**Background**

A small boatbuilder makes survey boats to order for harbour authorities, dredging firms and river surveyors. They measure depth along planned lines in water too shallow, or too tedious, for a crewed launch. The firm needs an uncrewed, battery-electric survey boat that two people can launch from a slipway and then leave to run its lines. Each customer brings different instruments. About 20 boats a year are expected.

**Goals**

- Run survey lines at 4 knots for 4.5 hours on one charge.
- Turn on the spot at the end of a line.
- Carry 50 kg of the customer's instruments on deck, with 20 W at 12 V and an Ethernet connection.
- Carry a 200 kHz single-beam echo sounder.
- Be steered by hand from 3 km and followed on a console from 8 km.
- Stop its drives when the radio link is lost, or when someone alongside presses a button.

**Constraints**

- At most 3.4 m long, 2.2 m wide and 1.1 m high with aerials fitted, for the firm's covered trailer.
- At most 180 kg without instruments.
- At most 0.35 m draft with instruments aboard.
- Nominal 48 V supply, to suit the chargers that customers own.
- Salt water, sun and spray; sea state 4.
- Electrical equipment to IP67.
- It must stay afloat with the hull flooded and the instruments aboard.
- A 12 mm test finger must not reach a propeller.
- It must stand on a slipway on its own underside without harm to the drives, also when the bow is lifted to turn it.

**Design reasoning**

**What 50 kg on deck does to the hull**

The instruments are the awkward load. They sit about 0.8 m above the ground, on a boat that may draw only 0.35 m. I first try a single hull 0.66 m wide. Its metacentric radius is 2.5 × 0.66³ / 12 / 0.209 = 0.29 m, which puts the metacentre about 0.55 m above the ground line. I expect the loaded centre of mass at about that height, so this boat would lie down.

Two hulls would be stable, but the sounder and battery both want the centre line. I choose three: a centre hull, and a short side hull under each wing. Below the tunnel roofs each side hull has a waterplane of about 0.2 × 1.05 m, 0.77 m out. The pair adds 2 × 0.2 × 1.05 × 0.77² / 0.209 = 1.2 m of metacentric radius. The boat is 3000 mm long and 1860 mm over the rub rail.

**Turning without a rudder**

A rudder does nothing when the boat is stopped. Two thrusters 1000 mm apart turn it on the spot and leave no steering gear to seal. They hang in the tunnels, with 180 mm three-bladed propellers of 120 mm pitch and opposite hands.

At 2000 rpm and a torque coefficient of about 0.022, a propeller takes 0.022 × 1025 × 33.3² × 0.18⁵ = 4.7 N m. A frameless 48 V motor rated 4.8 N m at 2000 rpm drives it directly. That leaves 2 % on a guessed coefficient, so the torque has to be measured. A geared motor could be smaller, but it would add a gearbox to each pod.

For 1 kW the ideal static thrust is (2 × 1025 × 0.0254 × 1000²)^(1/3) = 373 N. I count on a little over half, 200 N a side. Opposed, that gives at most 2 × 200 × 0.5 = 200 N m of yaw, and less in practice because thrust astern is weaker.

The 6003 bearing takes thrust both ways; 200 N is small against a static rating of about 3 kN. The 6002 at the front floats. At the 12 N m peak the 5 mm cross pin sees 12 000 / 12 / 19.6 = 51 MPa of shear. It presses on the nylon propeller with 600 N over 7.8 × 5 mm, or 15 MPa. Two lip seals with grease between them close the shaft, and a zinc anode protects each pod.

A ring nozzle surrounds each propeller with 2 mm at the tips. It also carries the finger guard: rings on 13.5 mm pitch at the inlet and 13 mm at the outlet, each 2.4 mm thick, leave slots of 11.1 and 10.6 mm. The tunnel roof at z = 262 should lie a few centimetres under water above the propellers, so that they don't draw air. That is an estimate for the first float test.

**Standing on the slipway**

The nozzles are the lowest part of the drives, 16 mm above the ground line. A skeg of 15 mm 5052 aluminium stands ahead of each pod, and its shoe runs on under the pod. At rest the boat leans bow down on keel and skegs.

With the bow lifted by its eye, the boat pivots on the two shoe tips. With the centre of mass near y = 530 they carry about 72 % of 214 kg, or 760 N each on a 355 mm lever. The 15 × 70 mm root sees 760 × 355 / 12 250 = 22 MPa. Slewing with friction of 0.5 adds 380 × 355 / 2625 = 51 MPa the thin way. Together that is 73 MPa, against a yield of about 190.

On rough ground one shoe may take the whole load, which makes 2 × 73 = 146 MPa. A 10 mm plate would see 297 MPa there and bend. The thicker plate is heavier, 4.2 kg a skeg, and harder to bend: it needs an inside radius of 30 mm, so the bolts stand 60 mm from the blade.

**Shells, and what bolts to them**

Twenty boats a year justify one-sided tools but not closed moulds. A hand-laid glass-fibre laminate would be stiffer, but every boat would cost days of laying up. I form hull and deck from ASA sheet, which stands sun and needs no paint: 6 mm for the hull and 6.75 mm for the deck. Forming asks for 4 degrees of draft at the rim, rounded creases and a blunt bow, so a printed nylon cap makes the point of the stem.

The deck's skirt laps the hull by 22 mm, with at least 2 mm of adhesive and 29 screws: 22 under the rub rail and 7 across the transom. Three 6 mm plywood bulkheads and two spruce stringers, all laser-cut or sawn, stiffen the shells.

ASA creeps under a bolt head, so no thruster or skeg bolt clamps it. Blind stainless inserts pass through the hull from a 4 mm aluminium bearer on each tunnel roof, and the bearer is screwed to two bulkheads. Thrust acts 140 mm below the foot's face: 200 × 0.14 / 0.076 = 368 N on a pair of foot bolts. ASA also grows more with heat than aluminium does. The hull's 19 mm holes leave 1.6 mm round the 15.8 mm inserts, and adhesive fills it.

The pods' housings and caps are turned and the struts milled from 6061. Propellers, nozzles and guards are printed in nylon, because their shapes would need costly tools.

**Energy and wiring**

A 51.2 V, 50 Ah lithium iron phosphate pack holds 2560 Wh. At a mean of 500 W that is 5.1 h, or 4.5 h with 12 % kept back. It lies low under the forward hatch, and its tray can move along the stringers in 100 mm steps for trim.

A main fuse sits directly on the battery terminal. Isolator, contactor and fuse block follow on 25 mm² cable. The stop button on the transom breaks the contactor's coil circuit, and the control board opens the contactor a second after the radio is lost. The bilge pump stays alive. Each 14 mm motor cable rises inside its strut to a gland in the strut's foot. The aerial leads have slack or plugs at their fittings.

**Building and repair**

Foam, bearers, stringers and bulkheads go into the open hull first, then thrusters, pump and equipment tray. The deck is fitted out on its own, lowered onto stops on two bulkheads, bonded and screwed. The battery then goes in through its 430 mm hatch, before platform and lids are fitted.

A thruster comes off from below, once its cable is unplugged inside and the skeg, whose shoe is in the way, is unbolted: four bolts more, and a wire to cut the sealant. Single units come out through the hatches, but the 680 mm equipment tray is not meant to come out once the deck is on. Each lid has eight screws, which is slow, so charging and payload sockets are on the transom.

**Check against the brief**

- Size: met, within 3.4 × 2.2 × 1.1 m. 3.00 m long, 0.92 m high, and about 1.93 m wide over the side brackets for sensor arms. These stand outside the rub rail and will touch a quay first, so each still needs a fender.
- Mass: met by estimate, with 180 kg allowed; to be weighed. I aim for 145 kg, but the pieces add up to about 164 kg, and I use that figure for loads.
- Launching by two: not shown. 164 kg is too much to carry, so a trolley has to be chosen and tried.
- Draft: about 0.30 m loaded, to be tested afloat.
- 4 knots for 4.5 h: to be tested. Electronics and instruments take about 45 W. The other 455 W, at 45 % efficiency and 2.06 m/s, allows 99 N of drag.
- Turning on the spot: to be tested; the yaw moment is there.
- Payload: 50 kg stands 64 mm behind the middle bulkhead, on a strip about 290 mm deep that is clear of both hatches. The socket gives 2 A at 12 V, 24 W, and Ethernet. A loose 50 kg could slide onto someone when the bow is lifted, so four M12 eyes stand in the deck beside the strip, for the straps of each customer's mount. Each eye is screwed into a steel plate under the deck, so its pull doesn't reach the platform's bond. If one eye takes 50 kg at 1 g, or 490 N, and only the plate's 32 mm width of deck carries it, the deck sees 245 × 30 / 243 = 30 MPa, against a yield of about 40. The straps' own pull, creep and a deck hot from the sun come on top, so the lashing isn't shown: before release they have to be worked in, and the plates enlarged if need be. A ratchet could overload the deck. Power and Ethernet are met.
- Sounder: met, through the keel at y = 400.
- Radio range: the radios are rated 5 and 10 km; to be tested with aerials this low.
- Stopping: provided for both cases; to be tested on each boat.
- 48 V: met by the 51.2 V pack. It charges at 58.4 V and 15 A; whether customers' chargers suit that has to be asked.
- IP67: met for the control box and the transom fittings. Missed for the fuse block and fuse holders, the radios and navigation unit, the coaxial plugs and the booted studs, which rely on a dry hull. Before release these must go into IP67 boxes or be bought as sealed types with sealed plugs, the battery with its fuses inside, so that no lead leaves it unfused; room and cooling for that have to be worked out. The pods have no rating yet, and have to be tested under 1 m of water.
- Flooded: the foam is 6380 g / 32 g per litre = 199 litres. Shells and battery, about 86 kg, nearly float themselves, which leaves 128 kg. Met on volume; how she lies is to be tested.
- Finger: met at rest, the widest slot is just over 11 mm. Whether the thin rings spring apart under a pushed finger has to be worked out, and closer rings drawn if they do.
- Standing ashore: met at rest, and with the bow lifted up to about 13 degrees; beyond that the propeller guards touch the ground. This stays open: the shoes must run further aft, or the buyer must say how high the bow is lifted. For slewing on rough ground the skeg's plate holds by the sum, with 146 MPa when one shoe takes the whole load. Its single row of bolts then turns 760 × 0.26 + 1520 × 0.06 = 289 N m into the 4 mm bearer. Whether the bearer stands that has to be worked out before release, and slewing is still to be tested.
- Sea state 4: to be tested.
- Salt water, sun and spray: not shown. Lids, coamings and side brackets are bare aluminium under stainless screws; they must be anodised, and the screws set in barrier paste.

The change for IP67 isn't in the model yet: it still has fuses, radios, navigation unit, coaxial plugs and studs that aren't IP67.

One more weak spot: the pods have no leak sensor, so a worn seal shows only at inspection. Each needs one before release, with cores for it in the motor cable.

design.py (build123d, millimetres) builds the pieces and their assembly, and ends with product, the parts list, where each made piece names the folder of its shop programs. Its other words: bodies: what moves as one, the first standing still; joins: how the copies of a body hold; joints: a tree, each at 0 in the pose drawn; flexible: thin and springy; cables: drawn only; order: each copy with the way it comes from, and how far; show: about six seconds of the product at work; yearly: how many are made in a year; spec: the ratings, loads, sizes and flows of such a product; drives: what moves each axis; tools: tool points with their payload; balances: it walks, flies, swims or balances. Part 1 of 4:

FILE: design.py
import cmath
import functools
import math
from bisect import bisect
from collections import namedtuple

from build123d import *


# ---------------------------------------------------------------- the boat's lines
# The bow points to -y, starboard is -x, and the skegs touch z = 0.
LENGTH, BEAM, HEIGHT = 3000, 1860, 920
SIDES = (1, -1)  # port, starboard
DECK_TOP = 800  # the flat of the spine
DECK_EDGE = 356  # lower edge of the deck's skirt
HULL_EDGE = 378  # upper edge of the hull, inside the skirt
KEEL_Z, CHINE_Z, FLOAT_Z = 160, 235, 200  # of the centre hull, and the bottom of the side hulls
TUNNEL_Z = 262  # roof of the tunnels between the hulls; it lies under water and keeps air from the propellers
DECK_WALL, HULL_WALL = 6.75, 6
GLUE_LINE = 2  # between the hull's edge and the skirt
TRANSOM_GAP = 3  # the least glue line across the transom; it takes up what the two shells differ in length
BOND = 3  # bed of polyurethane adhesive under what is bonded inside the shells
DRAFT = 4
RUN_ON = 40  # each skin runs on past its trim line, as on its tool
DECK_RAKE, HULL_RAKE = 14.5, 6  # of the transoms
STATIONS = 72

# Each line is a list of (y, half-breadth, height).
RIM = [(-1470, 6, 392), (-1300, 118, 397), (-1140, 213, 400), (-960, 302, 400), (-780, 371, 400), (-580, 430, 400), (-370, 492, 400), (-150, 571, 400),
       (80, 674, 400), (330, 808, 400), (460, 863, 400), (600, 894, 400), (860, 908, 400), (1200, 897, 400), (1540, 870, 400)]  # skirt, with its knuckle
CROWN = [(-1470, 0, 396), (-1340, 0, 442), (-1050, 0, 536), (-700, 0, 660), (-430, 0, 756), (-200, 0, DECK_TOP), (1540, 0, DECK_TOP)]
SHOULDER = [(-1470, 2, 396), (-1340, 42, 440), (-1050, 125, 528), (-700, 215, 645), (-430, 283, 746), (-200, 320, DECK_TOP), (1540, 340, DECK_TOP)]
SPINE = [(-1470, 3, 395), (-1340, 74, 436), (-1210, 138, 466), (-1080, 198, 496), (-940, 247, 532), (-670, 315, 622), (-400, 355, 726), (-220, 380, 768), (0, 408, 788),
         (480, 450, DECK_TOP), (780, 467, DECK_TOP), (1080, 473, DECK_TOP), (1540, 470, DECK_TOP)]
VALLEY = [(-1470, 4, 394), (-1330, 88, 418), (-1180, 168, 428), (-1020, 242, 440), (-850, 298, 456), (-690, 340, 478), (-520, 380, 505), (-350, 414, 535), (-160, 453, 565),
          (230, 542, 622), (460, 596, 642), (720, 642, 657), (1000, 663, 665), (1540, 668, 670)]
WING = [(-1470, 5, 393), (-1330, 94, 408), (-1180, 180, 414), (-1020, 258, 420), (-830, 326, 428), (-650, 376, 442), (-470, 427, 460), (-280, 489, 483), (-90, 560, 510),
        (100, 646, 540), (310, 752, 572), (420, 802, 589), (530, 833, 603), (770, 856, 630), (1050, 860, 642), (1540, 852, 650)]
DECK_BLENDS = (300, 300, 18, 14, 20, 22)  # how far each crease is rounded to either side; the sheet needs these radii

KEEL = [(-1440, 0, 336), (-1350, 0, 296), (-1200, 0, 244), (-1000, 0, 200), (-750, 0, 170), (-480, 0, KEEL_Z), (1540, 0, KEEL_Z)]
GARBOARD = [(-1440, 4, 337), (-1350, 22, 298), (-1200, 36, 246), (-1000, 44, 201), (-750, 52, 170), (-480, 60, KEEL_Z), (1540, 60, KEEL_Z)]
CHINE = [(-1440, 6, 338), (-1350, 46, 308), (-1200, 118, 282), (-1000, 200, 260), (-750, 250, 242), (-480, 260, CHINE_Z), (1540, 260, CHINE_Z)]
TUNNEL_IN = [(-500, 296, 256), (-300, 318, 264), (-100, 335, 270), (250, 332, 266), (420, 330, TUNNEL_Z), (1540, 330, TUNNEL_Z)]
TUNNEL_OUT = [(-500, 332, 278), (-300, 372, 286), (-100, 430, 292), (200, 570, 286), (420, 665, TUNNEL_Z), (600, 675, TUNNEL_Z), (1540, 675, TUNNEL_Z)]
FLOAT_IN = [(-500, 368, 300), (-300, 418, 303), (-100, 480, 305), (150, 615, 300), (270, 690, 288), (360, 738, 244), (450, 752, 212), (620, 748, FLOAT_Z), (1540, 735, FLOAT_Z)]
FLOAT_OUT = [(-500, 404, 320), (-300, 462, 321), (-100, 530, 321), (150, 672, 312), (270, 752, 294), (360, 804, 248), (450, 836, 218), (620, 860, 208), (950, 860, 208), (1540, 836, 208)]
HULL_BLENDS = (30, 26, 50, 65, 65, 55, 55, 32)
HULL_KNUCKLE = 342
NOSE = (-1180, -1390)  # between these stations the creases run out into a round nose

# ---------------------------------------------------------------- rim
RAIL_W, RAIL_Z, RAIL_R, RAIL_END = 22, (352, 382), 9, 1465
BEAD_W, BEAD_H, BEAD_TIP = 7, 4, -1482
STEM_CAP = ((-1470, 4, 7), (-1430, 32, 23))  # y, half-breadth and height over the bead of its two ends
SEALANT_Z = (358, 376)
RIM_SCREW_Y, RIM_SCREW_Z = [250 * k - 1150 for k in range(11)], 367  # through skirt, sealant and hull, under the rail
TRANSOM_SCREW_X = [250 * k - 750 for k in range(7)]  # at the same height
RIM_SCREW_L, TRANSOM_SCREW_L = 19, 25
RIM_PILOT, RIM_COUNTERSINK = 3.4, 8.6  # the hull's pilots are drilled through the deck's holes, with the deck on its stops

# ---------------------------------------------------------------- hatches and platform
HATCH_Y = (140, 995)
OPENING, OPENING_R = 430, 30
SHEET = 3  # lids, frames and trays
LID, LID_H = 490, 16
LID_FLAT = LID - 4 * SHEET
LID_SCREWS = [(227 * i, 227 * j) for i in (-1, 0, 1) for j in (-1, 0, 1) if i or j]
COAMING, COAMING_H = 476, 12
BED, BED_INSET = 2, (30, 60)  # adhesive under the forward coaming and the platform
GASKET, GASKET_SET = 5, 3.5  # closed-cell EPDM sponge, free and squeezed
LID_SPACER = (5.3, 8, GASKET_SET)  # in the gasket at each screw; the lid is drawn down on them
PAYLOAD_Y = 550  # on the fixed platform, over the middle bulkhead and clear of both lids
PLATFORM_Y, PLATFORM_HALF, PLATFORM_T = (395, 1390), (349, 383), 12
PLATFORM_TAPER = math.degrees(math.atan((PLATFORM_HALF[1] - PLATFORM_HALF[0]) / (PLATFORM_Y[1] - PLATFORM_Y[0])))
EDGING_W, EDGING_H = 30, 15  # angle round the platform
FLANGE = (550, 560)
MAT, TREAD, TREAD_PITCH, TREAD_ANGLE = 3, (28, 9, 1.5), 42, 35

# ---------------------------------------------------------------- deck fittings
EYES = [(0, -1338, 90), (795, 1378, 90), (-795, 1378, 0), *[(side * 392, y, 0) for side in SIDES for y in (510, 680)]]  # x, y and the turn of the ring; the last four are for lashing the payload
EYE_RING, EYE_Z, EYE_SHANK = (21, 6), 26, 20.5  # DIN 580 M12
EYE_PLATE, EYE_PLATE_T = (80, 32, 6), 10  # tapped, and bonded under the deck, so that an eye is changed from outside
EYE_SLEEVE = (12.5, 16, 11)  # the eye is tightened on it, and not on the deck
SEAL, SEAL_SET = 2, 1.5  # rubber washers, free and squeezed
PAD, PAD_SET = 3, 2.3  # rubber pads on curved skin, free and squeezed at the middle
WHIP_AT = (0, -1049)
BASE_D, BASE_RIM, BASE_H, BASE_SCREWS = 88, 5, 14, PolarLocations(36, 3, -90).locations
AERIAL_THREAD, AERIAL_STEM, WHIP_STEM = 12, 22, 42  # M12, and the lengths to the SMA sockets; the whip's ends below its block
WHIP_HOLE, WHIP_BLOCK, WHIP_PILOT = 20, (96, 12), 9.5  # the plug passes the hole; the base's screws end blind in a block under the deck
ROD_AT, ROD_D, ROD_H = (-430, 1286), 10, 115
STUB_AT, STUB_D, STUB_L, STUB_LEAN = (-434, 890), 20, 50, 48
GROMMET_AT, GROMMET_HOLE = (-395, 320), 14
PLUG_AT = (-578, 232)
SPARE_HOLES = [(-418, 258), (-379, 285), (-382, 241), (-10, -177), (-50, -292), (62, -272)]  # blind pilot holes for survey gear
SPARE_D, SPARE_DEPTH = 5, 4
PANEL_THREAD = 22  # M22 x 1.5
TRANSOM = {"stop": (0, 640), "isolator": (150, 590), "charge": (-110, 590), "vent": (-200, 660), "outlet": (220, 480), "payload": (-200, 540)}  # x and z
BRACKET_AT, BRACKET_SPAN, BRACKET_H, BRACKET_T = (888, 975), 128, 44, 4
BRACKET_EAR = [(22, 10, 0), (-20, 65, 2), (-49, 66, 2), (-38, 26, 5), (-22, 10, 0)]  # down the side, outward, and the corner's radius; it stands out from under the rail
BRACKET_BOLTS, BRACKET_PIN = [(0, -40), (0, 40)], (-14, 32, 10)  # the pin of a sensor arm
BACKING = (64, 180, 12)  # plate that is bonded in behind each bracket
STRAP_T = 3
STRAP_LOOP = [(84, -1452, 335, 14), (83, -1438, 368, 16), (73, -1412, 394, 20), (54, -1384, 419, 25), (27, -1354, 447, 22), (0, -1347, 459, 16), (-28, -1355, 446, 22), (-50, -1400, 410, 25),
              (-60, -1443, 385, 25), (-56, -1466, 345, 20), (-22, -1472, 326, 18), (21, -1472, 320, 25), (56, -1462, 326, 20), (80, -1453, 333, 12)]  # x, y, z and width as it hangs
STRAP_TAILS = [[(86, -1450, 338, 10), (94, -1438, 358, 14), (100, -1424, 376, 16)], [(86, -1454, 332, 12), (104, -1468, 312, 25), (124, -1483, 290, 18)]]

# ---------------------------------------------------------------- structure
BULKHEAD_Y, PLY = (-446, 480, 1320), 6  # forward faces
CUT_OUT, CUT_OUT_Z = (520, 400, 60), 500
BOW_FOAM_Z, BOW_OPENING = 358, (400, 260, 60)  # above its foam the bow is aired and drains aft
WING_HOLE, LIMBER_D = (660, 470, 180), 50
DECK_STOP_X, DECK_STOP_W = 300, 30  # lands on the two open bulkheads, on which the deck lies while its adhesive cures
STRINGER_X, STRINGER_W, STRINGER_TOP = 160, 30, 245
STRINGER_Y = (BULKHEAD_Y[0] + PLY + BULKHEAD_Y[2]) / 2
STRINGER_L = BULKHEAD_Y[2] - BULKHEAD_Y[0] - PLY
STRINGER_HOLES = [100 * k - 750 for k in range(16)]  # the battery's tray moves along them to set the trim
STRINGER_DRAINS, DRAIN_D = [Location((STRINGER_W / 2, y, -25), (0, 90, 0)) for y in (-850, -70, 70, 850)], 10  # on each side of each bulkhead the water runs inboard
DRAIN_Y = BULKHEAD_Y[0] + PLY + 45  # a garboard drain, at the bilge's lowest point as the boat stands ashore
DRAIN_FLANGE, DRAIN_SPIGOT, DRAIN_HOLE, DRAIN_THREAD = (52, 4), (22, 6.5), 24, (16, 10)  # diameters and lengths; M16 x 1.5; the spigot ends below the hull's inner face
DRAIN_BED, DRAIN_BOLTS, DRAIN_HEAD = 1.5, PolarLocations(19, 3, 90).locations, (24, 3, 6)  # the plug's head, its thickness and its grip
PILOT_D, PILOT_DEPTH = 3.2, 20  # for 4.2 tapping screws
BLOCK_SECTION = [(0, 0), (420, 0), (420, 100), (385, 265), (190, 315), (0, 315)]  # buoyancy blocks in the wings
BLOCK_X, BLOCK_L = 400, 500
ROOF_TOP, FLOAT_FOAM_X = TUNNEL_Z + HULL_WALL, 650  # foam fills the side hulls level with the tunnel's roof, so that water runs over to the bilge
BEARER_W, BEARER_H, BEARER_T = 170, 40, 4  # a tray on each tunnel's roof, which takes thruster and skeg to both bulkheads
BEARER_L, BEARER_Y, BEARER_Z = BULKHEAD_Y[2] - BULKHEAD_Y[1] - PLY, (BULKHEAD_Y[1] + PLY + BULKHEAD_Y[2]) / 2, ROOF_TOP + BOND
BEARER_SCREWS, BEARER_PILOT, WATERWAY = [(-50, 26), (50, 26)], 3.6, 20  # x and height in its ends; its bed leaves a waterway under each
INSERT_D, INSERT_FLANGE, INSERT_L, INSERT_TAP = 16, 22, 26, (8, 18, 6.8, 20.5)  # blind M8 insert through the hull
INSERT_GRIP = PAD_SET + HULL_WALL + BOND + BEARER_T  # its end stands out by the squeezed pad or the foot's bed, so that each bolt is tightened on metal
INSERT_HOLE = INSERT_D + 3  # adhesive fills the ring round each insert, and takes up the drilling's error and the hull's growth with heat
BED_SPACER_D, BED_SPACER_X, BED_SPACER_Y = 12, 62, 300  # hard discs under each bearer keep its wet bed at full thickness
SKEG_Y, SKEG_L, SKEG_H, SKEG_T, SKEG_R = 705, 360, TUNNEL_Z - PAD_SET, 15, 30  # in line ahead of each thruster
SKEG_FLANGE, SKEG_BOLTS = (60, 25), [(0, 100 * k - 150) for k in range(4)]  # from the bolts to the middle of the blade, and to the flange's edge
SKEG_BLADE = [(SKEG_L / 2, 70, 50), (535, 22, 10), (535, 0, 10), (100, 0, 80), (-SKEG_L / 2, 195, 20)]  # y, height over the floor and radius; its shoe runs on under the pod

# ---------------------------------------------------------------- thruster, along its own z from the front of the motor housing
POD_X, POD_Y, POD_Z = 500, 1080, 120
POD_D, POD_BORE, SPIGOT_D, SPIGOT_L = 98, 86, 85.95, 20
PILOT_BORE, PILOT_SPIGOT, PILOT_L = 88, 87.95, 10.3  # a step, so that the O-ring passes the screw holes untouched
POD_SCREW_Z, O_RING_Z = 7, 15.5  # from a spigot's shoulder
O_RING_D, O_RING_CORD, O_RING_GROOVE = 82, 2.5, 3.4
NOSE_L, NOSE_FLAT = 82, 45
ANODE, ANODE_Z, ANODE_SEAT = (70, 14), -116, 7  # zinc button on the nose, and the floor under its screw's head
CHAMBER_D, CHAMBER_Z, MOUTH_D, MOUTH_Z = 50, -90, 60, -8  # room for the cable's bend
HOUSING_L, WEB_Z, WIRE_HOLE = 130, (20.5, 34), (27, 18)
STATOR_D, STATOR_BORE, STATOR_L, STATOR_Z, WINDING_L, AIR_GAP = 85, 63, 46, 54, 5.5, 0.6
STATOR_SEAT, WINDING_ROOM, SLOTS, POLES = 85.05, 83, 18, 20
ROTOR_BORE, ROTOR_Z = 51, (52, 102)
HUB_SHOULDER = (56, 2)
FRONT_BEARING, FRONT_BEARING_Z = (15, 20.4, 32, 9), 25  # 6002: bore, inner ring, outside, width
THRUST_BEARING, THRUST_BEARING_Z = (17, 22.8, 35, 10), 132  # 6003
FLANGE_L, LAND_L, TAIL_END, TAIL_D = 4, 16, 185, 42
SHAFT_SEAL, OUTER_SEAL, GREASE_L = (15, 26, 7), (15, 30, 7), 8  # DIN 3760 A and AS, both with the spring toward the water; spare grease between them lifts the outer lip
HUB_SEAT, COLLAR_D, PROP_SEAT, SHAFT_END = 20, 22.5, 12, 238
KEY, KEY_Z, KEY_DEPTH, KEYWAY_TO = (6, 28), 78, 3.5, 12.8  # DIN 6885 A 6 x 6 x 28
PROP_D, PROP_PITCH, PROP_Z, PROP_HUB, BLADES = 180, 120, (188, 222), 40, 3
BLADE = [(15, 32, 9), (40, 50, 7), (65, 62, 5), (92, 66, 4)]  # radius, chord, thickness
PIN, PIN_Z, PIN_PLAY = (5, 28), 193, 1  # the propeller's slot is that much longer at each end
NOZZLE_D, NOZZLE_BORE, NOZZLE_Z, ARMS = 208, 184, (172, 242), 4
ARM = [(36, 147, 30, 10), (99, 181.5, 16, 9)]  # root and tip: radius, z, length, thickness
FAIRING_END = (76, 166)  # the collar runs on over the tail's cone
INLET_RIB = [(40, 156, 11, 3), (99, 181.5, 11, 3)]  # between the arms, as ARM
INLET_RINGS, OUTLET_RINGS, RING_BAR = (56, 69.5, 83), [16 + 13 * k for k in range(6)], (7, 2.4)  # radii and section; no gap passes a 12 mm finger
GUARD_H, GUARD_SPOKES, GUARD_SEAT = 12, 8, 4
GUARD_BOSS, GUARD_SCREWS = (10, 218, 244), PolarLocations(101, ARMS, 45).locations  # diameter and ends of the nozzle's bosses
STRUT_Z, TIE_Y = -46, 25  # middle of the strut, and its two tie bolts from there
STRUT, STRUT_BORE, TIE_HOLE = (80, 34), 18, 8.5
STRUT_RING, STRUT_GROOVE = (71, 25, 2), (2.7, 1.5)  # an O-ring in each end, round bore and tie bolts: centre line and cord, width and depth of its groove
DOWEL, DOWELS, DOWEL_HOLE = (4, 10), [(6.5 * end, 16.5 * end) for end in SIDES], (4.1, 6)  # they aim the pod
FOOT, FOOT_T, FOOT_COUNTERBORE, TIE_SEAL = (146, 104, 13), 18, (15, 10), (8.7, 14, 1)
FOOT_BOLTS, BOLT_HOLE = [(60 * i, 38 * j) for i in SIDES for j in SIDES], 9  # a driver reaches them from below, past the pod
MOTOR_CABLE, GLAND_THREAD, CABLE_HOLE = 14, 25, 40  # M25 x 1.5; gland and motor plug pass the hole in the hull
GLAND_TAP, GLAND_SEAL_D = (GLAND_THREAD, 11.5, 23.5, 14), 30  # thread depth, drill and its depth; it is blind, so that the strut's O-ring has a whole face to seal on
STRUT_Y, FOOT_TOP = POD_Y + STRUT_Z, TUNNEL_Z - PAD_SET
FOOT_Z = FOOT_TOP - FOOT_T
STRUT_L = FOOT_Z - POD_Z - NOSE_FLAT
COLLAR_Z = HOUSING_L + FLANGE_L + LAND_L / 2  # screws of the nozzle's collar
Circlip = namedtuple("Circlip", "groove thickness slot lug back hole gap")
HUB_CLIP, SHAFT_CLIP, BORE_CLIP = Circlip(19, 1.2, 1.3, 4, 2.6, 2, 3.6), Circlip(16.2, 1, 1.1, 3.8, 2.3, 1.7, 3.3), Circlip(37, 1.5, 1.6, 5.4, 3.4, 2.5, 6.8)  # DIN 471 and 472

# ---------------------------------------------------------------- electrics
Stud = namedtuple("Stud", "mate d flats collar cable")  # with its nut on an insulating collar, and the thickest cable that its boot takes
Socket = namedtuple("Socket", "mate d pitch length collar plug")  # with the thread that its plug screws onto, and that plug's length
M8, M5 = Stud("Terminal boot", 8, 13, 16, 11), Stud("Small terminal boot", 5, 8, 10, 5)
SIGNAL, POWER = (Socket(mate, 12, 1, 8, 15, 40) for mate in ("Signal plug", "Power plug"))  # M12 x 1, A-coded and L-coded
PHASES, SMA = Socket("Motor plug", 26, 1.5, 12, 32, 56), Socket("Coax plug", 6.35, 0.706, 5, 9, 25)  # SMA: 1/4-36
POST_H, COLLAR_H = 12, 3
BATTERY, BATTERY_Y, BATTERY_PLAY = (260, 380, 220), STRINGER_Y - 300, 3
BATTERY_MINUS = (-80, 150, M8)
Fuse = namedtuple("Fuse", "name x y stud pitch width height reach")  # a holder that is screwed straight onto a tapped plus terminal, with the stud for its lead that far ahead
FUSES = MAIN_FUSE, CHARGE_FUSE = Fuse("Main fuse", 80, 150, M8, 1.25, 26, 24, 36), Fuse("Charge fuse", -110, 100, M5, 0.8, 18, 18, 24)
FUSE_BAR, CAP_T = 4, 2  # the copper bar under a holder's screw, and the cap over it
BELT_W, BELT_T, BELT_X, BELT_SLOT, BELT_Z = 25, 1.5, 45, (34, 9, 3), 26  # the straps run fore and aft, and hook into slots in the tray's flanges
BATTERY_TRAY_W, BATTERY_TRAY_L, BATTERY_TRAY_H, BATTERY_TRAY_HOLES = 350, BATTERY[1] + 4 * SHEET + 2, 40, 150
CHOCK_REACH, CHOCK_L = STRINGER_X - BATTERY[0] / 2 - BATTERY_PLAY, 2 * BATTERY_TRAY_HOLES + 30
TRAY_W, TRAY_L, TRAY_H, TRAY_Y, TRAY_HOLES = 380, 680, 28, STRINGER_Y + 400, 250
TRAY_TOP = STRINGER_TOP + SHEET
EAR, EAR_T, CLINCH_HOLE = 7, 4, 5.4
Unit = namedtuple("Unit", "name x y turn length width height posts")  # a bought unit on the tray, with its terminals
CONTACTOR = Unit("Contactor-1", -60, 545, 90, 58, 58, 62, ((-6, 14, M8), (-6, -14, M8), (16, -8, SIGNAL), (16, 10, M5)))  # supply, load, coil, tap on the supply
AUXILIARY_FUSE = Unit("Auxiliary fuse-1", -130, 542, 0, 50, 18, 20, ((0, -16, M5), (0, 0, M5), (0, 16, M5)))
PRECHARGE = Unit("Precharge unit-1", 120, 612, 0, 44, 40, 24, ((-10, -12, M5), (-10, 12, M5), (9, 0, SIGNAL)))
BUS = Unit("Fuse block-1", 0, 616, 90, 130, 48, 24, (*[(x, y, M8) for x in (-12, 12) for y in (0, -45, 45)], (12, 22, M5), (12, -22, M5), (-12, -22, M5)))
CONTROLLERS = [Unit(f"Speed controller-{k + 1}", 105 * side, 735, 0, 130, 64, 36, ((0, -52, M8), (0, -30, M8), (0, 44, PHASES), (16, 6, SIGNAL))) for k, side in enumerate(SIDES)]
CONVERTER = Unit("Converter-1", 0, 735, 0, 74, 74, 30, ((-20, -24, M5), (-4, -24, M5), (0, 22, POWER)))
BOX = Unit("Control box-1", 0, 930, 0, 200, 130, 66, ())
NAVIGATOR = Unit("Navigation unit-1", -100, 1115, 0, 80, 56, 24, ((0, -26, SIGNAL), (-14, 26, SMA), (14, 26, SMA)))
DATA_RADIO = Unit("Data radio-1", 0, 1115, 0, 80, 56, 24, ((-12, -26, SIGNAL), (-12, 26, SMA), (12, 0, SIGNAL)))
CONTROL_RADIO = Unit("Control radio-1", 100, 1115, 0, 80, 56, 24, ((0, -26, SIGNAL), (0, 26, SMA)))
UNITS = [CONTACTOR, BUS, *CONTROLLERS, CONVERTER, BOX, NAVIGATOR, DATA_RADIO, CONTROL_RADIO, AUXILIARY_FUSE, PRECHARGE]
TIE_X, TIE_Z, TIE_ROWS = (TRAY_W - SHEET) / 2, STRINGER_TOP + TRAY_H, (610, 760, 930, 1120)  # cable ties on the tray's flanges
BUNDLES, TIE_FOOT = (22.4, 12.6), 2  # the loops of the port and the starboard ties
BOX_WALL, BOX_LID, GLAND_Z, GLAND_Y = 4, 4, 42, [28 * k - 70 for k in range(6)]
BOX_SCREWS = [(58 * i, 93 * j) for i in SIDES for j in SIDES]
BOARD, BOARD_Z, SOCKET_X = (96, 168, 1.6), 12, 38
BOARD_SCREWS = [(side * SOCKET_X, y) for side in SIDES for y in (-56, 0, 56)]
SOUNDER_Y = 400  # near the centre of mass, and clear of the ground ashore
STOP_BLOCK, ISOLATOR_BLOCK, ISOLATOR_POSTS = (30, 38, 30), (54, 46, 40), [(-14, M8), (14, M8)]
STOP_POSTS = [(0, SIGNAL)]
HOSE, HOSE_GRIP, HOSE_BEND, CLIP_W = (19, 25), 21, 80, 9
P_CLIP_BORE, P_CLIP_T, P_CLIP_W, P_CLIP_REACH = 24.4, 1.8, 12, 22  # it holds the top of the hose's loop on the aft bulkhead
P_CLIP_RISE = P_CLIP_BORE / 2 + P_CLIP_T
HOSE_Y, LOOP_Z = BULKHEAD_Y[2] - P_CLIP_RISE, 765  # the swan neck rises to just under the deck
VALVE, VALVE_BARB, VALVE_BORE, VALVE_Z = (36, 40), 25, 15, 560  # body of the non-return valve; it sits high, in reach of the aft hatch and with little water on it
PUMP, PUMP_OUTLET, PUMP_TURN = (62, 104), (0, 46, 80), 60
PUMP_Y, RISER_X = HOSE_Y - PUMP_OUTLET[1] * math.cos(math.radians(PUMP_TURN)), PUMP_OUTLET[1] * math.sin(math.radians(PUMP_TURN))

UP, DOWN, FLIP = (Align.CENTER, Align.CENTER, Align.MIN), (Align.CENTER, Align.CENTER, Align.MAX), Rot(180, 0, 0)


# ================================================================ the skins
def fair(line, y):
    """Where a line passes station y, as half-breadth + height * 1j, on a curve that never overshoots its points."""
    k = min(max(bisect(line, (y,)) - 1, 0), len(line) - 2)
    h = line[k + 1][0] - line[k][0]
    t = (y - line[k][0]) / h

    def value(i):
        before, here, after = ((line[n + 1][i] - line[n][i]) / (line[n + 1][0] - line[n][0]) for n in (max(k - 1, 0), k, min(k + 1, len(line) - 2)))
        p, q = (2 * a * here / (a + here) if a * here > 0 else 0 for a in (before, after))
        return line[k][i] + h * t * (here * t * (3 - 2 * t) + (1 - t) * (p * (1 - t) - q * t))

    return complex(value(1), value(2))


def ease(y, start, end):
    t = min(max((y - start) / (end - start), 0), 1)
    return t * t * (3 - 2 * t)


def rim(y, inward):
    """Half-breadth of a line that runs that far inside the skirt's lower edge."""
    return fair(RIM, y).real - inward * math.hypot(1, (fair(RIM, y + 20).real - fair(RIM, y - 20).real) / 40)


def nosed(corners, y, foot):
    """Toward the stem the corners move onto a quarter ellipse that stands on the point foot."""
    step, share = math.radians(90 - DRAFT) / (len(corners) - 0.5), ease(y, *NOSE)
    rounded = [complex(foot.real * math.sin(k * step), (corners[0].imag - foot.imag) * math.cos(k * step)) / math.cos(step / 2) + foot.imag * 1j for k in range(len(corners))]
    return [c + (r - c) * share for c, r in zip(corners, rounded)]


def deck_corners(y):
    def skirt(z):
        return complex(rim(y, (z - DECK_EDGE) * math.tan(math.radians(DRAFT))), z)

    corners = [fair(line, y) for line in (CROWN, SHOULDER, SPINE, VALLEY, WING)] + [skirt(fair(RIM, y).imag)]
    return nosed(corners, y, skirt(HULL_EDGE + 3)) + [skirt(DECK_EDGE - RUN_ON)]


def hull_corners(y):
    def band(z):
        return complex(rim(y, DECK_WALL + GLUE_LINE + (2 * HULL_EDGE - DECK_EDGE - z) * math.tan(math.radians(DRAFT))), z)

    chine, knuckle = fair(CHINE, y), band(HULL_KNUCKLE)
    side = [chine + (knuckle - chine) * k / 5 for k in range(1, 5)]  # forward, tunnel and side hull run out into the flared side
    wing = [s + (fair(line, y) - s) * ease(y, -500, -250) for s, line in zip(side, (TUNNEL_IN, TUNNEL_OUT, FLOAT_IN, FLOAT_OUT))]
    return nosed([fair(KEEL, y), fair(GARBOARD, y), chine, *wing, knuckle], y, band(HULL_KNUCKLE + 10)) + [band(HULL_EDGE + RUN_ON)]


def tilted(y, z, way, lean):
    return Plane((0, y, z), x_dir=(-way, 0, 0), z_dir=(0, way * math.cos(math.radians(lean)), math.sin(math.radians(lean))))


Skin = namedtuple("Skin", "corners blends up wall ends")  # ends: the planes of nose and transom, each with the radius of its edge
DECK = Skin(deck_corners, DECK_BLENDS, 1, DECK_WALL, ((tilted(-1438, DECK_EDGE, -1, DRAFT), 23), (tilted(LENGTH / 2, DECK_EDGE, 1, DECK_RAKE), 22)))
HULL_END = LENGTH / 2 - (HULL_EDGE - DECK_EDGE) * math.tan(math.radians(DECK_RAKE)) - (DECK_WALL + TRANSOM_GAP) / math.cos(math.radians(DECK_RAKE))
HULL = Skin(hull_corners, HULL_BLENDS, -1, HULL_WALL, ((tilted(-1410, HULL_EDGE, -1, -DRAFT), 29), (tilted(HULL_END, HULL_EDGE, 1, -HULL_RAKE), 40)))


def on_section(skin, strip, t, y):
    """A point of the section at y. Even strips are the rounded creases, odd ones the facets between; t runs across."""
    c = skin.corners(y)
    c.append(-c[1].conjugate())

    def tangent_point(k, toward):
        if k == len(skin.blends):
            return c[k]
        room = 0.48 * min(abs(c[k - 1] - c[k]), abs(c[k + 1] - c[k]))
        return c[k] + (c[toward] - c[k]) / abs(c[toward] - c[k]) * (skin.blends[k] ** -4 + room ** -4) ** -0.25

    k = strip // 2
    if strip % 2:
        return tangent_point(k, k + 1) * (1 - t) + tangent_point(k + 1, k) * t
    a, b = tangent_point(k, k - 1), tangent_point(k, k + 1)
    weights = ((1 - t) ** 2, 2 * t * (1 - t) * math.cos(cmath.phase((b - c[k]) / (c[k] - a)) / 2), t * t)
    return (a * weights[0] + c[k] * weights[1] + b * weights[2]) / sum(weights)


def on_skin(skin, strip, t, y):
    """That point in space, and the outward normal there."""
    p = on_section(skin, strip, t, y)
    across, along = on_section(skin, strip, t + 1e-4, y) - p, (on_section(skin, strip, t, y + 0.01) - p) * 100
    out = across / abs(across) * 1j * skin.up
    return Vector(p.real, y, p.imag), Vector(out.real, -(along * out.conjugate()).real, out.imag).normalized()


def seat(skin, x, y):
    """The place on a skin at x, y, with z pointing out of the boat and y aft."""
    low, high = 0, 2 * len(skin.blends)
    for _ in range(40):
        middle = (low + high) / 2
        low, high = (middle, high) if on_section(skin, int(middle), middle % 1, y).real < abs(x) else (low, middle)
    point, normal = (Vector(v.X * math.copysign(bool(x), x), v.Y, v.Z) for v in on_skin(skin, int(low), low % 1, y))
    return Plane(point, x_dir=Vector(0, 1, 0).cross(normal), z_dir=normal).location


def on_skirt(side, y, z):
    """The place on the deck's skirt at that station and height."""
    strip = 2 * len(DECK.blends) - 1
    top, foot = (on_section(DECK, strip, t, y).imag for t in (0, 1))
    point, normal = (Vector(side * v.X, v.Y, v.Z) for v in on_skin(DECK, strip, (top - z) / (top - foot), y))
    return Plane(point, z_dir=normal).location


def transom(skin, x, z):
    plane = skin.ends[1][0]
    return plane.location * Pos(-x, (z - plane.origin.Z) / plane.y_dir.Z)


@functools.cache
def skin_lines(skin):
    """For each strip, five fore-and-aft lines of (point, normal), which end where the rounded edges of nose and transom begin."""
    def end(strip, t, plane, radius):
        y = plane.origin.Y - math.copysign(radius, plane.origin.Y)
        for _ in range(20):
            p, n = on_skin(skin, strip, t, y)
            y -= ((p - n * radius - plane.origin).dot(plane.z_dir) + radius) * plane.z_dir.Y
        return y

    def line(strip, t):
        bow, stern = (end(strip, t, *e) for e in skin.ends)
        return [on_skin(skin, strip, t, bow + (stern - bow) * k / STATIONS) for k in range(STATIONS + 1)]

    strips = []
    for strip in range(2 * len(skin.blends)):
        strips.append([strips[-1][-1] if strips and not j else line(strip, j / 4) for j in range(5)])
    return strips


@functools.cache
def body(skin, inset=0):
    """The solid that lies that far inside a skin: lofts for nose, length and transom, between two flat ends."""
    strips = skin_lines(skin)

    def wire(place):
        half = [[place(line) for line in strip] for strip in strips]
        other = [[Vector(-p.X, p.Y, p.Z) for p in run[::-1]] for run in half[:0:-1]]
        half[0][0] = other[-1][-1]
        edges = [Edge.make_spline(run, parameters=[0, 1, 2, 3, 4]) for run in other + half]
        return Wire(edges + [Edge.make_line(half[-1][-1], other[0][0])])

    def rounded(row, plane, radius, share):
        def place(line):
            p, n = line[row]
            turn = math.acos(n.dot(plane.z_dir))
            return p - n * radius + (n * math.sin(turn * (1 - share)) + plane.z_dir * math.sin(turn * share)) * ((radius - inset) / math.sin(turn))
        return wire(place)

    length = [wire(lambda line: line[row][0] - line[row][1] * inset) for row in range(STATIONS + 1)]
    ends = [[length[row]] + [rounded(row, *e, k / 6) for k in range(1, 7)] for row, e in zip((0, STATIONS), skin.ends)]
    faces = [face for wires in [length[k:k + 5] for k in range(0, STATIONS, 4)] + ends for face in Shell.make_loft(wires).faces()]
    return Solid(Shell(faces + [Face(wires[-1]) for wires in ends])).fix()


def trimmed(skin, inset, z):
    """That solid, cut off at a height, and the face of the cut."""
    half = body(skin, inset).split(Plane.XY.offset(z), Keep.TOP if skin.up > 0 else Keep.BOTTOM)
    return half, half.faces().filter_by(lambda face: abs(face.center().Z - z) < 1e-4).sort_by(SortBy.AREA)[-1]


def shell(skin, z):
    """A skin and its inner face, joined by the edge that is trimmed at that height."""
    halves = [trimmed(skin, inset, z) for inset in (0, skin.wall)]
    edge = Face(halves[0][1].outer_wire(), [halves[1][1].outer_wire()])
    return Solid(Shell([face for half, cut in halves for face in half.faces() if face != cut] + [edge])).fix()


# ================================================================ places
PODS = [Plane((side * POD_X, POD_Y, POD_Z), x_dir=(-1, 0, 0), z_dir=(0, 1, 0)).location for side in SIDES]
STRUTS = [Pos(side * POD_X, STRUT_Y) for side in SIDES]
SKEGS = [Pos(side * POD_X - SKEG_FLANGE[0], SKEG_Y, SKEG_H) * Rot(0, 180, 0) for side in SIDES]  # the same piece on both sides
BEARERS = [Pos(side * POD_X, BEARER_Y, BEARER_Z) for side in SIDES]
BEARER_INSERTS = [(x, STRUT_Y + y - BEARER_Y) for x, y in FOOT_BOLTS] + [(-SKEG_FLANGE[0], SKEG_Y + y - BEARER_Y) for _, y in SKEG_BOLTS]
BED_SPACERS = [(side * BED_SPACER_X, y) for side in SIDES for y in (-BED_SPACER_Y, STRUT_Y - BEARER_Y, BED_SPACER_Y)]
BEARER_ENDS = [Pos(x, end * BEARER_L / 2, z) * Rot(-90 * end, 0, 0) for end in (-1, 1) for x, z in BEARER_SCREWS]
BRACKETS = [seat(HULL, side * BRACKET_AT[0], BRACKET_AT[1]) * Rot(0, 0, 90 - 90 * side) for side in SIDES]
EYE_SEATS = [seat(DECK, x, y) for x, y, _ in EYES]
EYE_BACKS = [place * Pos(0, 0, PAD_SET - EYE_SLEEVE[2]) * Rot(0, 0, turn) for place, turn in zip(EYE_SEATS, (90, *[0] * 6))]  # the upper faces of their plates
INSERTS = ([bearer * Pos(*at, TUNNEL_Z - BEARER_Z) * FLIP for bearer in BEARERS for at in BEARER_INSERTS]
           + [bracket * Pos(*bolt) for bracket in BRACKETS for bolt in BRACKET_BOLTS])  # on the hull's outer face
RIM_SCREWS = [on_skirt(side, y, RIM_SCREW_Z) for side in SIDES for y in RIM_SCREW_Y]
TRANSOM_SCREWS = [transom(DECK, x, RIM_SCREW_Z) for x in TRANSOM_SCREW_X]
SEAM_SCREWS = RIM_SCREWS + TRANSOM_SCREWS
WHIP_SEAT, GROMMET_SEAT = seat(DECK, *WHIP_AT), seat(DECK, *GROMMET_AT)
PLUG_SEAT = seat(DECK, *PLUG_AT) * Rot(0, 0, -22) * Pos(0, 0, 4.4) * Rot(90, 0, 0)
AERIALS = [seat(DECK, *ROD_AT), seat(DECK, *STUB_AT) * Rot(0, 0, -25)]
PANELS = {name: (transom(DECK, *at), DECK_WALL) for name, at in TRANSOM.items()} | {"sounder": (seat(HULL, 0, SOUNDER_Y), HULL_WALL)}
DRAIN_SEAT = seat(HULL, 0, DRAIN_Y)
DRAIN_FACE = DRAIN_SEAT * Pos(0, 0, DRAIN_BED + DRAIN_FLANGE[1])
PLATFORM_TOP = DECK_TOP + BED + PLATFORM_T
HATCHES = [Pos(0, HATCH_Y[0], DECK_TOP + BED), Pos(0, HATCH_Y[1], PLATFORM_TOP + SHEET)]
LID_TOP = COAMING_H + GASKET_SET + SHEET
BATTERY_AT = Pos(0, BATTERY_Y, TRAY_TOP)
P_CLIP_AT = Plane(((RISER_X + TRANSOM["outlet"][0]) / 2, BULKHEAD_Y[2], LOOP_Z - P_CLIP_REACH), x_dir=(0, 0, 1), z_dir=(0, -1, 0)).location  # at its screw

# Each hole is (place, diameter, depth).
THROUGH = 12
DECK_HOLES = ([(place, EYE_SLEEVE[1] + 0.5, THROUGH + 4) for place in EYE_SEATS] + [(place, 12.5, THROUGH) for place in AERIALS]
              + [(WHIP_SEAT, WHIP_HOLE, THROUGH + 4)] + [(WHIP_SEAT * screw, 3.4, THROUGH) for screw in BASE_SCREWS]
              + [(GROMMET_SEAT, GROMMET_HOLE, THROUGH + 4)] + [(PANELS[name][0], PANEL_THREAD + 0.5, THROUGH + 6) for name in TRANSOM]
              + [(seat(DECK, *at), SPARE_D, SPARE_DEPTH) for at in SPARE_HOLES])
HULL_HOLES = ([(place, INSERT_HOLE, THROUGH + 4) for place in INSERTS] + [(strut * Pos(0, 0, TUNNEL_Z) * FLIP, CABLE_HOLE, 2 * THROUGH) for strut in STRUTS]
              + [(PANELS["sounder"][0], PANEL_THREAD + 0.5, THROUGH + 6), (DRAIN_SEAT, DRAIN_HOLE, THROUGH + 6)] + [(DRAIN_SEAT * bolt, 4.5, THROUGH) for bolt in DRAIN_BOLTS])
SEAM_PILOTS = [(screw * Pos(0, 0, -DECK_WALL - GLUE_LINE), RIM_PILOT, THROUGH + 4) for screw in SEAM_SCREWS]


def radial(diameter, z, start=45):
    """Four places round a pod, each with z pointing outward."""
    return [Rot(0, 0, start + 90 * k) * Pos(diameter / 2, 0, z) * Rot(0, 90, 0) for k in range(4)]


def pod_screws(diameter):
    return radial(diameter, POD_SCREW_Z), radial(diameter, HOUSING_L - POD_SCREW_Z), radial(diameter, COLLAR_Z, 0)


def backward(depth):
    """The back of a fitting, that far behind its face."""
    return Pos(0, 0, -depth) * FLIP


def battery_terminal(fuse):
    return Pos(fuse.x, fuse.y, BATTERY[2] + COLLAR_H)


def on_battery(fuse):
    return BATTERY_AT * battery_terminal(fuse)


def on_tray(unit):
    return Pos(unit.x, unit.y, TRAY_TOP) * Rot(0, 0, unit.turn)


UNIT_SCREWS = [on_tray(unit) * Pos(0, end * (unit.length / 2 + EAR)) for unit in UNITS for end in SIDES]
TRAY_SCREWS = [Pos(side * STRINGER_X, y + end * half, z) for y, half, z in ((BATTERY_Y, BATTERY_TRAY_HOLES, TRAY_TOP + SHEET), (TRAY_Y, TRAY_HOLES, TRAY_TOP)) for side in SIDES for end in SIDES]
BOX_GLANDS = [Pos(side * BOX.width / 2, y, GLAND_Z) * Rot(0, 90 * side, 0) for side in SIDES for y in GLAND_Y]


# ================================================================ shapes that several pieces share
def turned(profile):
    """A solid of revolution about z, from points (diameter, z)."""
    with BuildPart() as part:
        with BuildSketch(Plane.XZ):
            Polygon(*[(d / 2, z) for d, z in profile], align=None)
        revolve(axis=Axis.Z)
    return part.part


def ring(bore, outside, height):
    return turned([(bore, 0), (outside, 0), (outside, height), (bore, height)])


def hexagon(across_flats, z0, z1):
    with BuildPart() as part:
        with BuildSketch(Plane.XY.offset(z0)):
            RegularPolygon(across_flats / 2, 6, major_radius=False)
        extrude(amount=z1 - z0)
    return part.part


def drills(holes):
    return [Solid.make_cylinder(d / 2, depth + 2).moved(place * Pos(0, 0, -depth)) for place, d, depth in holes]


def tapped(places, d, thread, pilot, depth):
    return drills([(place, d, thread) for place in places]) + drills([(place, pilot, depth) for place in places])


def countersunk(places, sink):
    """Holes of 4.5 with a countersink of 90 degrees."""
    cutter = turned([(0, -8), (4.5, -8), (4.5, (4.5 - sink) / 2), (sink + 1, 0.5), (0, 0.5)])
    return [place * cutter for place in places]


def channel(width, height, length, thickness=SHEET):
    """Sheet with two flanges bent up to an inside radius of one thickness; it runs along y."""
    with BuildPart() as part:
        with BuildSketch(Plane.XZ) as section:
            Rectangle(width, height, align=(Align.CENTER, Align.MIN))
            fillet(section.vertices().group_by(Axis.Y)[0], 2 * thickness)
            with Locations((0, thickness)):
                RectangleRounded(width - 2 * thickness, 2 * height, thickness, align=(Align.CENTER, Align.MIN), mode=Mode.SUBTRACT)
        extrude(amount=length / 2, both=True)
    return part.part


def rounded_polygon(corners):
    """A face from corners (x, y, radius)."""
    with BuildSketch() as outline:
        Polygon(*[corner[:2] for corner in corners], align=None)
        for x, y, radius in corners:
            if radius:
                fillet(outline.vertices().sort_by_distance((x, y, 0))[0], radius)
    return outline.sketch


def plate(size, thickness, holes):
    """A flat rectangle (x, y, corner radius) with holes (x, y, diameter)."""
    with BuildPart() as part:
        with BuildSketch():
            RectangleRounded(*size)
            for x, y, d in holes:
                with Locations((x, y)):
                    Circle(d / 2, mode=Mode.SUBTRACT)
        extrude(amount=thickness)
    return part.part


# ================================================================ shells and rim
def make_deck():
    with BuildPart() as deck:
        add(shell(DECK, DECK_EDGE))
        with BuildSketch(Plane.XY.offset(DECK_TOP)):
            with Locations([(0, y) for y in HATCH_Y]):
                RectangleRounded(OPENING, OPENING, OPENING_R)
        extrude(amount=20, both=True, mode=Mode.SUBTRACT)
        add(drills(DECK_HOLES) + countersunk(SEAM_SCREWS, RIM_COUNTERSINK), mode=Mode.SUBTRACT)
    return deck.part


def make_hull():
    with BuildPart() as hull:
        add(shell(HULL, HULL_EDGE))
        add(drills(HULL_HOLES + SEAM_PILOTS), mode=Mode.SUBTRACT)
    return hull.part


def make_rim_sealant():
    with BuildPart() as sealant:
        add(trimmed(DECK, DECK_WALL, SEALANT_Z[0])[0])
        split(bisect_by=Plane.XY.offset(SEALANT_Z[1]), keep=Keep.BOTTOM)
        add(body(HULL), mode=Mode.SUBTRACT)
        add(drills([(screw, 4.2, 2 * THROUGH) for screw in SEAM_SCREWS]), mode=Mode.SUBTRACT)
    return sealant.part


def rim_band(inner, outer, tip):
    """In plan, the band round both sides between two distances inside the skirt's edge."""
    with BuildSketch() as band:
        with BuildLine():
            lines = [[(rim(y := start + (RAIL_END - start) * k / 48, inward), y) for k in range(49)] for inward, start in ((inner, RIM[0][0]), (outer, tip))]
            for line in lines:
                Spline(*line)
                Line((0, line[0][1]), line[0])
            Line(lines[0][-1], lines[1][-1])
            mirror(about=Plane.YZ)
        make_face()
    return band.sketch


def make_rub_rail():
    with BuildPart() as rail:
        with BuildSketch(Plane.XY.offset(RAIL_Z[0])):
            add(rim_band(1, -RAIL_W, -LENGTH / 2))
        extrude(amount=RAIL_Z[1] - RAIL_Z[0])
        outside = rail.edges().filter_by(Plane.XY).filter_by(lambda edge: edge.bounding_box().min.Y < 1 - LENGTH / 2)
        fillet(outside, RAIL_R)
    return rail.part


def make_rim_bead():
    with BuildPart() as bead:
        with BuildSketch(Plane.XY.offset(RAIL_Z[1])):
            add(rim_band(2.5, 2.5 - BEAD_W, BEAD_TIP))
        extrude(amount=BEAD_H)
    return bead.part


def make_stem_cap():
    # The point of the deck is too sharp to form, so it is a cap bonded on the round nose
    with BuildPart() as cap:
        for y, half, height in STEM_CAP:
            with BuildSketch(Plane.XZ.offset(-y)):
                with BuildLine():
                    crown = EllipticalCenterArc((0, RAIL_Z[1] + BEAD_H), half, height, 0, arc_size=180)
                    Line(crown @ 1, crown @ 0)
                make_face()
        loft(ruled=True)
        add(body(DECK).translate((0, -1, 0)), mode=Mode.SUBTRACT)
    return cap.part


# ================================================================ structure
def inside(skin, strip, t, y, bond):
    """A point (x, z) of the bulkhead that stands at y, that far clear of the skin."""
    p, n = on_skin(skin, strip, t, y + PLY / 2)
    gap = (skin.wall + bond) / (1 - n.Y ** 2)
    return round(p.X - n.X * gap, 2), round(p.Z - n.Z * gap, 2)


def bulkhead_outline(y, bond=BOND):
    with BuildSketch() as outline:
        with BuildLine():
            ends = []
            for skin, strips in ((HULL, 15), (DECK, 10)):
                end = Vector(inside(skin, 0, 0.5, y, bond))
                for strip in range(strips):
                    start, middle, end = end, *(Vector(inside(skin, strip, t, y, bond)) for t in (0.5 if strip else 0.75, 1))
                    if (middle - start).cross((end - start).normalized()).length > 0.05:
                        ThreePointArc(start, middle, end)
                    else:
                        Line(start, end)
                ends.append(end)
            Polyline(ends[0], (ends[0].X, HULL_EDGE + 2 + bond), ends[1])  # steps past the hull's edge
            mirror(about=Plane.YZ)
        make_face()
        if y != BULKHEAD_Y[0]:
            with Locations([(side * (FLOAT_FOAM_X - bond + BEAM / 4), ROOF_TOP + bond) for side in SIDES]):
                Rectangle(BEAM / 2, ROOF_TOP, align=(Align.CENTER, Align.MAX), mode=Mode.SUBTRACT)  # it stands on the foam of the side hulls
    return outline.sketch


def deck_stops():
    with BuildSketch() as stops:
        with Locations([(side * DECK_STOP_X, DECK_TOP - DECK_WALL) for side in SIDES]):
            Rectangle(DECK_STOP_W, 2 * BOND, align=(Align.CENTER, Align.MAX))
    return stops.sketch


def make_bulkhead_bed(y):
    """Between a bulkhead and the hull; an open bulkhead has one on each side of the bilge."""
    with BuildPart() as bed:
        with BuildSketch():
            add(bulkhead_outline(y, 0))
            add(bulkhead_outline(y), mode=Mode.SUBTRACT)
            Rectangle(BEAM, 2 * HULL_EDGE, mode=Mode.INTERSECT)
            if y != BULKHEAD_Y[0]:
                with Locations((STRINGER_X + STRINGER_W / 2 + 1, 0)):
                    Rectangle(BEAM, HEIGHT, align=Align.MIN, mode=Mode.INTERSECT)
        extrude(amount=PLY / 2, both=True)
    return bed.part


def make_deck_bed(y):
    """Between a bulkhead and the deck; it is squeezed out round the deck's stops."""
    stops = y != BULKHEAD_Y[0]
    with BuildPart() as bed:
        with BuildSketch():
            add(bulkhead_outline(y, 0))
            add(bulkhead_outline(y), mode=Mode.SUBTRACT)
            Rectangle(BEAM, 2 * (HULL_EDGE + 2), mode=Mode.SUBTRACT)
        extrude(amount=PLY / 2 + stops, both=True)
        if stops:
            extrude(deck_stops(), PLY / 2, both=True, mode=Mode.SUBTRACT)
    return bed.part


def make_collision_bulkhead():
    with BuildPart() as bulkhead:
        with BuildSketch():
            add(bulkhead_outline(BULKHEAD_Y[0]))
            with Locations((0, BOW_FOAM_Z)):
                RectangleRounded(*BOW_OPENING, align=(Align.CENTER, Align.MIN), mode=Mode.SUBTRACT)
        extrude(amount=PLY)
    return bulkhead.part


def open_bulkhead(y, notched, holes=()):
    with BuildPart() as bulkhead:
        with BuildSketch():
            add([bulkhead_outline(y), deck_stops()])
            with Locations([(side * POD_X + x, BEARER_Z + z) for side in SIDES for x, z in BEARER_SCREWS]):
                Circle(4.5 / 2, mode=Mode.SUBTRACT)
            with Locations((0, CUT_OUT_Z)):
                RectangleRounded(*CUT_OUT, mode=Mode.SUBTRACT)
            with Locations([(side * WING_HOLE[0], WING_HOLE[1]) for side in SIDES]):
                Circle(WING_HOLE[2] / 2, mode=Mode.SUBTRACT)
            with Locations((0, KEEL_Z + HULL_WALL)):
                Circle(LIMBER_D / 2, mode=Mode.SUBTRACT)  # bilge water runs to the pump
            for x, z, d in holes:
                with Locations((x, z)):
                    Circle(d / 2, mode=Mode.SUBTRACT)
            if notched:
                with Locations([(side * STRINGER_X, STRINGER_TOP + 0.2) for side in SIDES]):
                    Rectangle(STRINGER_W + 0.4, STRINGER_TOP, align=(Align.CENTER, Align.MAX), mode=Mode.SUBTRACT)
        extrude(amount=PLY)
    return bulkhead.part


def make_middle_bulkhead():
    return open_bulkhead(BULKHEAD_Y[1], True)


def make_aft_bulkhead():
    return open_bulkhead(BULKHEAD_Y[2], False, [(P_CLIP_AT.position.X, P_CLIP_AT.position.Z, 5.5)])


def deadrise(bond):
    """The two corners (x, z) under a stringer, from the middle of its top, that far above the hull."""
    (x0, z0), (x1, z1) = (inside(HULL, 3, t, STRINGER_Y, bond) for t in (0, 1))
    return [(x, round(z0 + (z1 - z0) * (STRINGER_X + x - x0) / (x1 - x0) - STRINGER_TOP, 1)) for x in (-STRINGER_W / 2, STRINGER_W / 2)]

STRINGER_SECTION = [*deadrise(BOND), (STRINGER_W / 2, 0), (-STRINGER_W / 2, 0)]


def make_stringer_bed():
    with BuildPart() as bed:
        with BuildSketch(Plane.XZ):
            Polygon(*deadrise(0), *deadrise(BOND)[::-1], align=None)
        extrude(amount=STRINGER_L / 2, both=True)
    return bed.part


def make_stringer():
    with BuildPart() as stringer:
        with BuildSketch(Plane.XZ):
            Polygon(*STRINGER_SECTION, align=None)
        extrude(amount=STRINGER_L / 2, both=True)
        with Locations([(0, y) for y in STRINGER_HOLES]):
            Hole(PILOT_D / 2, PILOT_DEPTH)
        with Locations(STRINGER_DRAINS):
            Hole(DRAIN_D / 2)
    return stringer.part


def make_buoyancy_block():
    with BuildPart() as block:
        with BuildSketch(Plane.XZ):
            Polygon(*BLOCK_SECTION, align=None)
        extrude(amount=BLOCK_L / 2, both=True)
    return block.part


def make_bow_foam():
    with BuildPart() as foam:
        add(trimmed(HULL, HULL_WALL, BOW_FOAM_Z)[0])
        split(bisect_by=Plane.XZ.offset(-BULKHEAD_Y[0]))
    return foam.part


def make_float_foam(side):
    with BuildPart() as foam:
        add(body(HULL, HULL_WALL))
        split(bisect_by=Plane((side * FLOAT_FOAM_X, 0, 0), z_dir=(side, 0, 0)))
        split(bisect_by=Plane.XY.offset(ROOF_TOP), keep=Keep.BOTTOM)
    return foam.part


def bearer_holes(d):
    return [(0, STRUT_Y - BEARER_Y, CABLE_HOLE), *[(*at, d) for at in BEARER_INSERTS]]


def make_bearer():
    with BuildPart() as bearer:
        add(channel(BEARER_W, BEARER_H, BEARER_L - 4 * BEARER_T, BEARER_T))
        add(channel(BEARER_L, BEARER_H, BEARER_W - 4 * BEARER_T, BEARER_T), rotation=(0, 0, 90))
        for x, y, d in bearer_holes(INSERT_D):
            with Locations((x, y)):
                Hole(d / 2)
        add(drills([(end, BEARER_PILOT, 2 * BEARER_T) for end in BEARER_ENDS]), mode=Mode.SUBTRACT)
    return bearer.part


def make_bearer_bed():
    with BuildPart() as bed:
        add(plate((BEARER_W - 4 * BEARER_T, BEARER_L - 2 * WATERWAY, 6), BOND, bearer_holes(INSERT_SHANK) + [(*at, BED_SPACER_D) for at in BED_SPACERS]))
        with Locations([(*at, -HULL_WALL) for at in BEARER_INSERTS]):
            add(ring(INSERT_SHANK, INSERT_HOLE, HULL_WALL))
    return bed.part


def make_bed_spacer():
    with BuildPart() as spacer:
        Cylinder(BED_SPACER_D / 2, BOND, align=DOWN)
    return spacer.part


INSERT_SHANK, INSERT_SEAT = INSERT_D - 0.2, INSERT_D + 0.06  # the seat is pressed into the plate behind the hull
INSERT_PROFILE = [(INSERT_SHANK - 1, 0), (INSERT_SHANK, 0.5), (INSERT_SHANK, INSERT_GRIP - BEARER_T - 0.5), (INSERT_SEAT, INSERT_GRIP - BEARER_T), (INSERT_SEAT, INSERT_GRIP),
                  (INSERT_FLANGE, INSERT_GRIP), (INSERT_FLANGE, INSERT_L)]


def make_hull_insert():
    with BuildPart() as insert:
        add(turned([(0, 0), *INSERT_PROFILE, (0, INSERT_L)]))
        add(tapped([FLIP], *INSERT_TAP), mode=Mode.SUBTRACT)
    return insert.part


SKEG_HEEL = SKEG_T / 2 + SKEG_R - SKEG_FLANGE[0]  # where the flat of its flange begins


def make_skeg():
    with BuildPart() as skeg:
        with BuildSketch(Plane.XZ) as section:
            with Locations((-SKEG_FLANGE[0] - SKEG_T / 2, 0)):
                Rectangle(sum(SKEG_FLANGE) + SKEG_T / 2, SKEG_T, align=Align.MIN)
                Rectangle(SKEG_T, SKEG_H, align=Align.MIN)
            for corner, radius in (((-SKEG_FLANGE[0] - SKEG_T / 2, 0), SKEG_R + SKEG_T), ((-SKEG_FLANGE[0] + SKEG_T / 2, SKEG_T), SKEG_R)):
                fillet(section.vertices().sort_by_distance(corner)[0], radius)
        extrude(amount=2 * SKEG_L, both=True)
        with BuildSketch(Plane.YZ):
            add(rounded_polygon([(-SKEG_L / 2, 0, 0), (SKEG_L / 2, 0, 0), *[(y, SKEG_H - z, radius) for y, z, radius in SKEG_BLADE]]))
        extrude(amount=sum(SKEG_FLANGE), both=True, mode=Mode.INTERSECT)
        with Locations(SKEG_BOLTS):
            Hole(BOLT_HOLE / 2)
    return skeg.part


def make_skeg_pad():
    with BuildPart() as pad:
        with BuildSketch():
            with Locations((SKEG_HEEL, 0)):
                RectangleRounded(SKEG_FLANGE[1] - SKEG_HEEL, SKEG_L, 3, align=(Align.MIN, Align.CENTER))
            with Locations(SKEG_BOLTS):
                Circle(INSERT_D / 2, mode=Mode.SUBTRACT)
        extrude(amount=PAD)
    return pad.part


# ================================================================ hatches and platform
def hatch_ring(size, thickness, hole, opening_r=OPENING_R):
    with BuildPart() as part:
        add(plate(size, thickness, [(x, y, hole) for x, y in LID_SCREWS if hole]))
        with BuildSketch():
            RectangleRounded(OPENING, OPENING, opening_r)
        extrude(amount=thickness, mode=Mode.SUBTRACT)
    return part.part


def make_coaming():
    return hatch_ring((COAMING, COAMING, 8), COAMING_H, 5)  # tapped M5


def make_hatch_bed():
    return hatch_ring((COAMING, COAMING, 8), BED, 0)


def make_lid_gasket():
    return hatch_ring((COAMING, COAMING, 8), GASKET, LID_SPACER[1])


def make_lid_frame():
    return hatch_ring((LID_FLAT, LID_FLAT, 2), SHEET, 5.5, 2)


def make_platform_flange():
    return hatch_ring((*FLANGE, 2), SHEET, 0)


def make_lid():
    with BuildPart() as lid:
        with PolarLocations(0, 2, angular_range=180):
            add(channel(LID, LID_H, LID_FLAT))
        with Locations(LID_SCREWS):
            Hole(5.5 / 2)
    return lid.part


def platform_corners(inset):
    """Corners of the platform that far inside its edge, from the middle of its hatch."""
    slope = math.tan(math.radians(PLATFORM_TAPER))
    rows = [(half + way * inset * slope - inset * math.hypot(1, slope), y + way * inset - HATCH_Y[1]) for half, y, way in zip(PLATFORM_HALF, PLATFORM_Y, (1, -1))]
    return [*rows, *[(-x, y) for x, y in rows[::-1]]]


def make_platform():
    with BuildPart() as platform:
        with BuildSketch():
            Polygon(*platform_corners(SHEET + 0.2), align=None)
            RectangleRounded(OPENING, OPENING, OPENING_R, mode=Mode.SUBTRACT)
        extrude(amount=PLATFORM_T)
    return platform.part


def make_platform_bed():
    with BuildPart() as bed:
        with BuildSketch():
            for inset, mode in zip(BED_INSET, (Mode.ADD, Mode.SUBTRACT)):
                Polygon(*platform_corners(inset), align=None, mode=mode)
        extrude(amount=BED)
    return bed.part


# Each edging is (length, mitre).
SIDE_EDGING = ((PLATFORM_Y[1] - PLATFORM_Y[0]) / math.cos(math.radians(PLATFORM_TAPER)), 45)
FRONT_EDGING, AFT_EDGING = (2 * PLATFORM_HALF[0], 45 - PLATFORM_TAPER), (2 * PLATFORM_HALF[1], 45 + PLATFORM_TAPER)


def edging(length, mitre):
    """Angle along x, with its heel on the axis and its wide leg along y."""
    with BuildPart() as angle:
        with BuildSketch(Plane.YZ):
            Rectangle(EDGING_W, SHEET, align=Align.MIN)
            Rectangle(SHEET, EDGING_H, align=Align.MIN)
        extrude(amount=length / 2, both=True)
        for end in SIDES:
            split(bisect_by=Plane((end * length / 2, 0, 0), z_dir=(end, math.tan(math.radians(mitre)), 0)), keep=Keep.BOTTOM)
    return angle.part


def make_side_edging():
    return edging(*SIDE_EDGING)


def make_front_edging():
    return edging(*FRONT_EDGING)


def make_aft_edging():
    return edging(*AFT_EDGING)
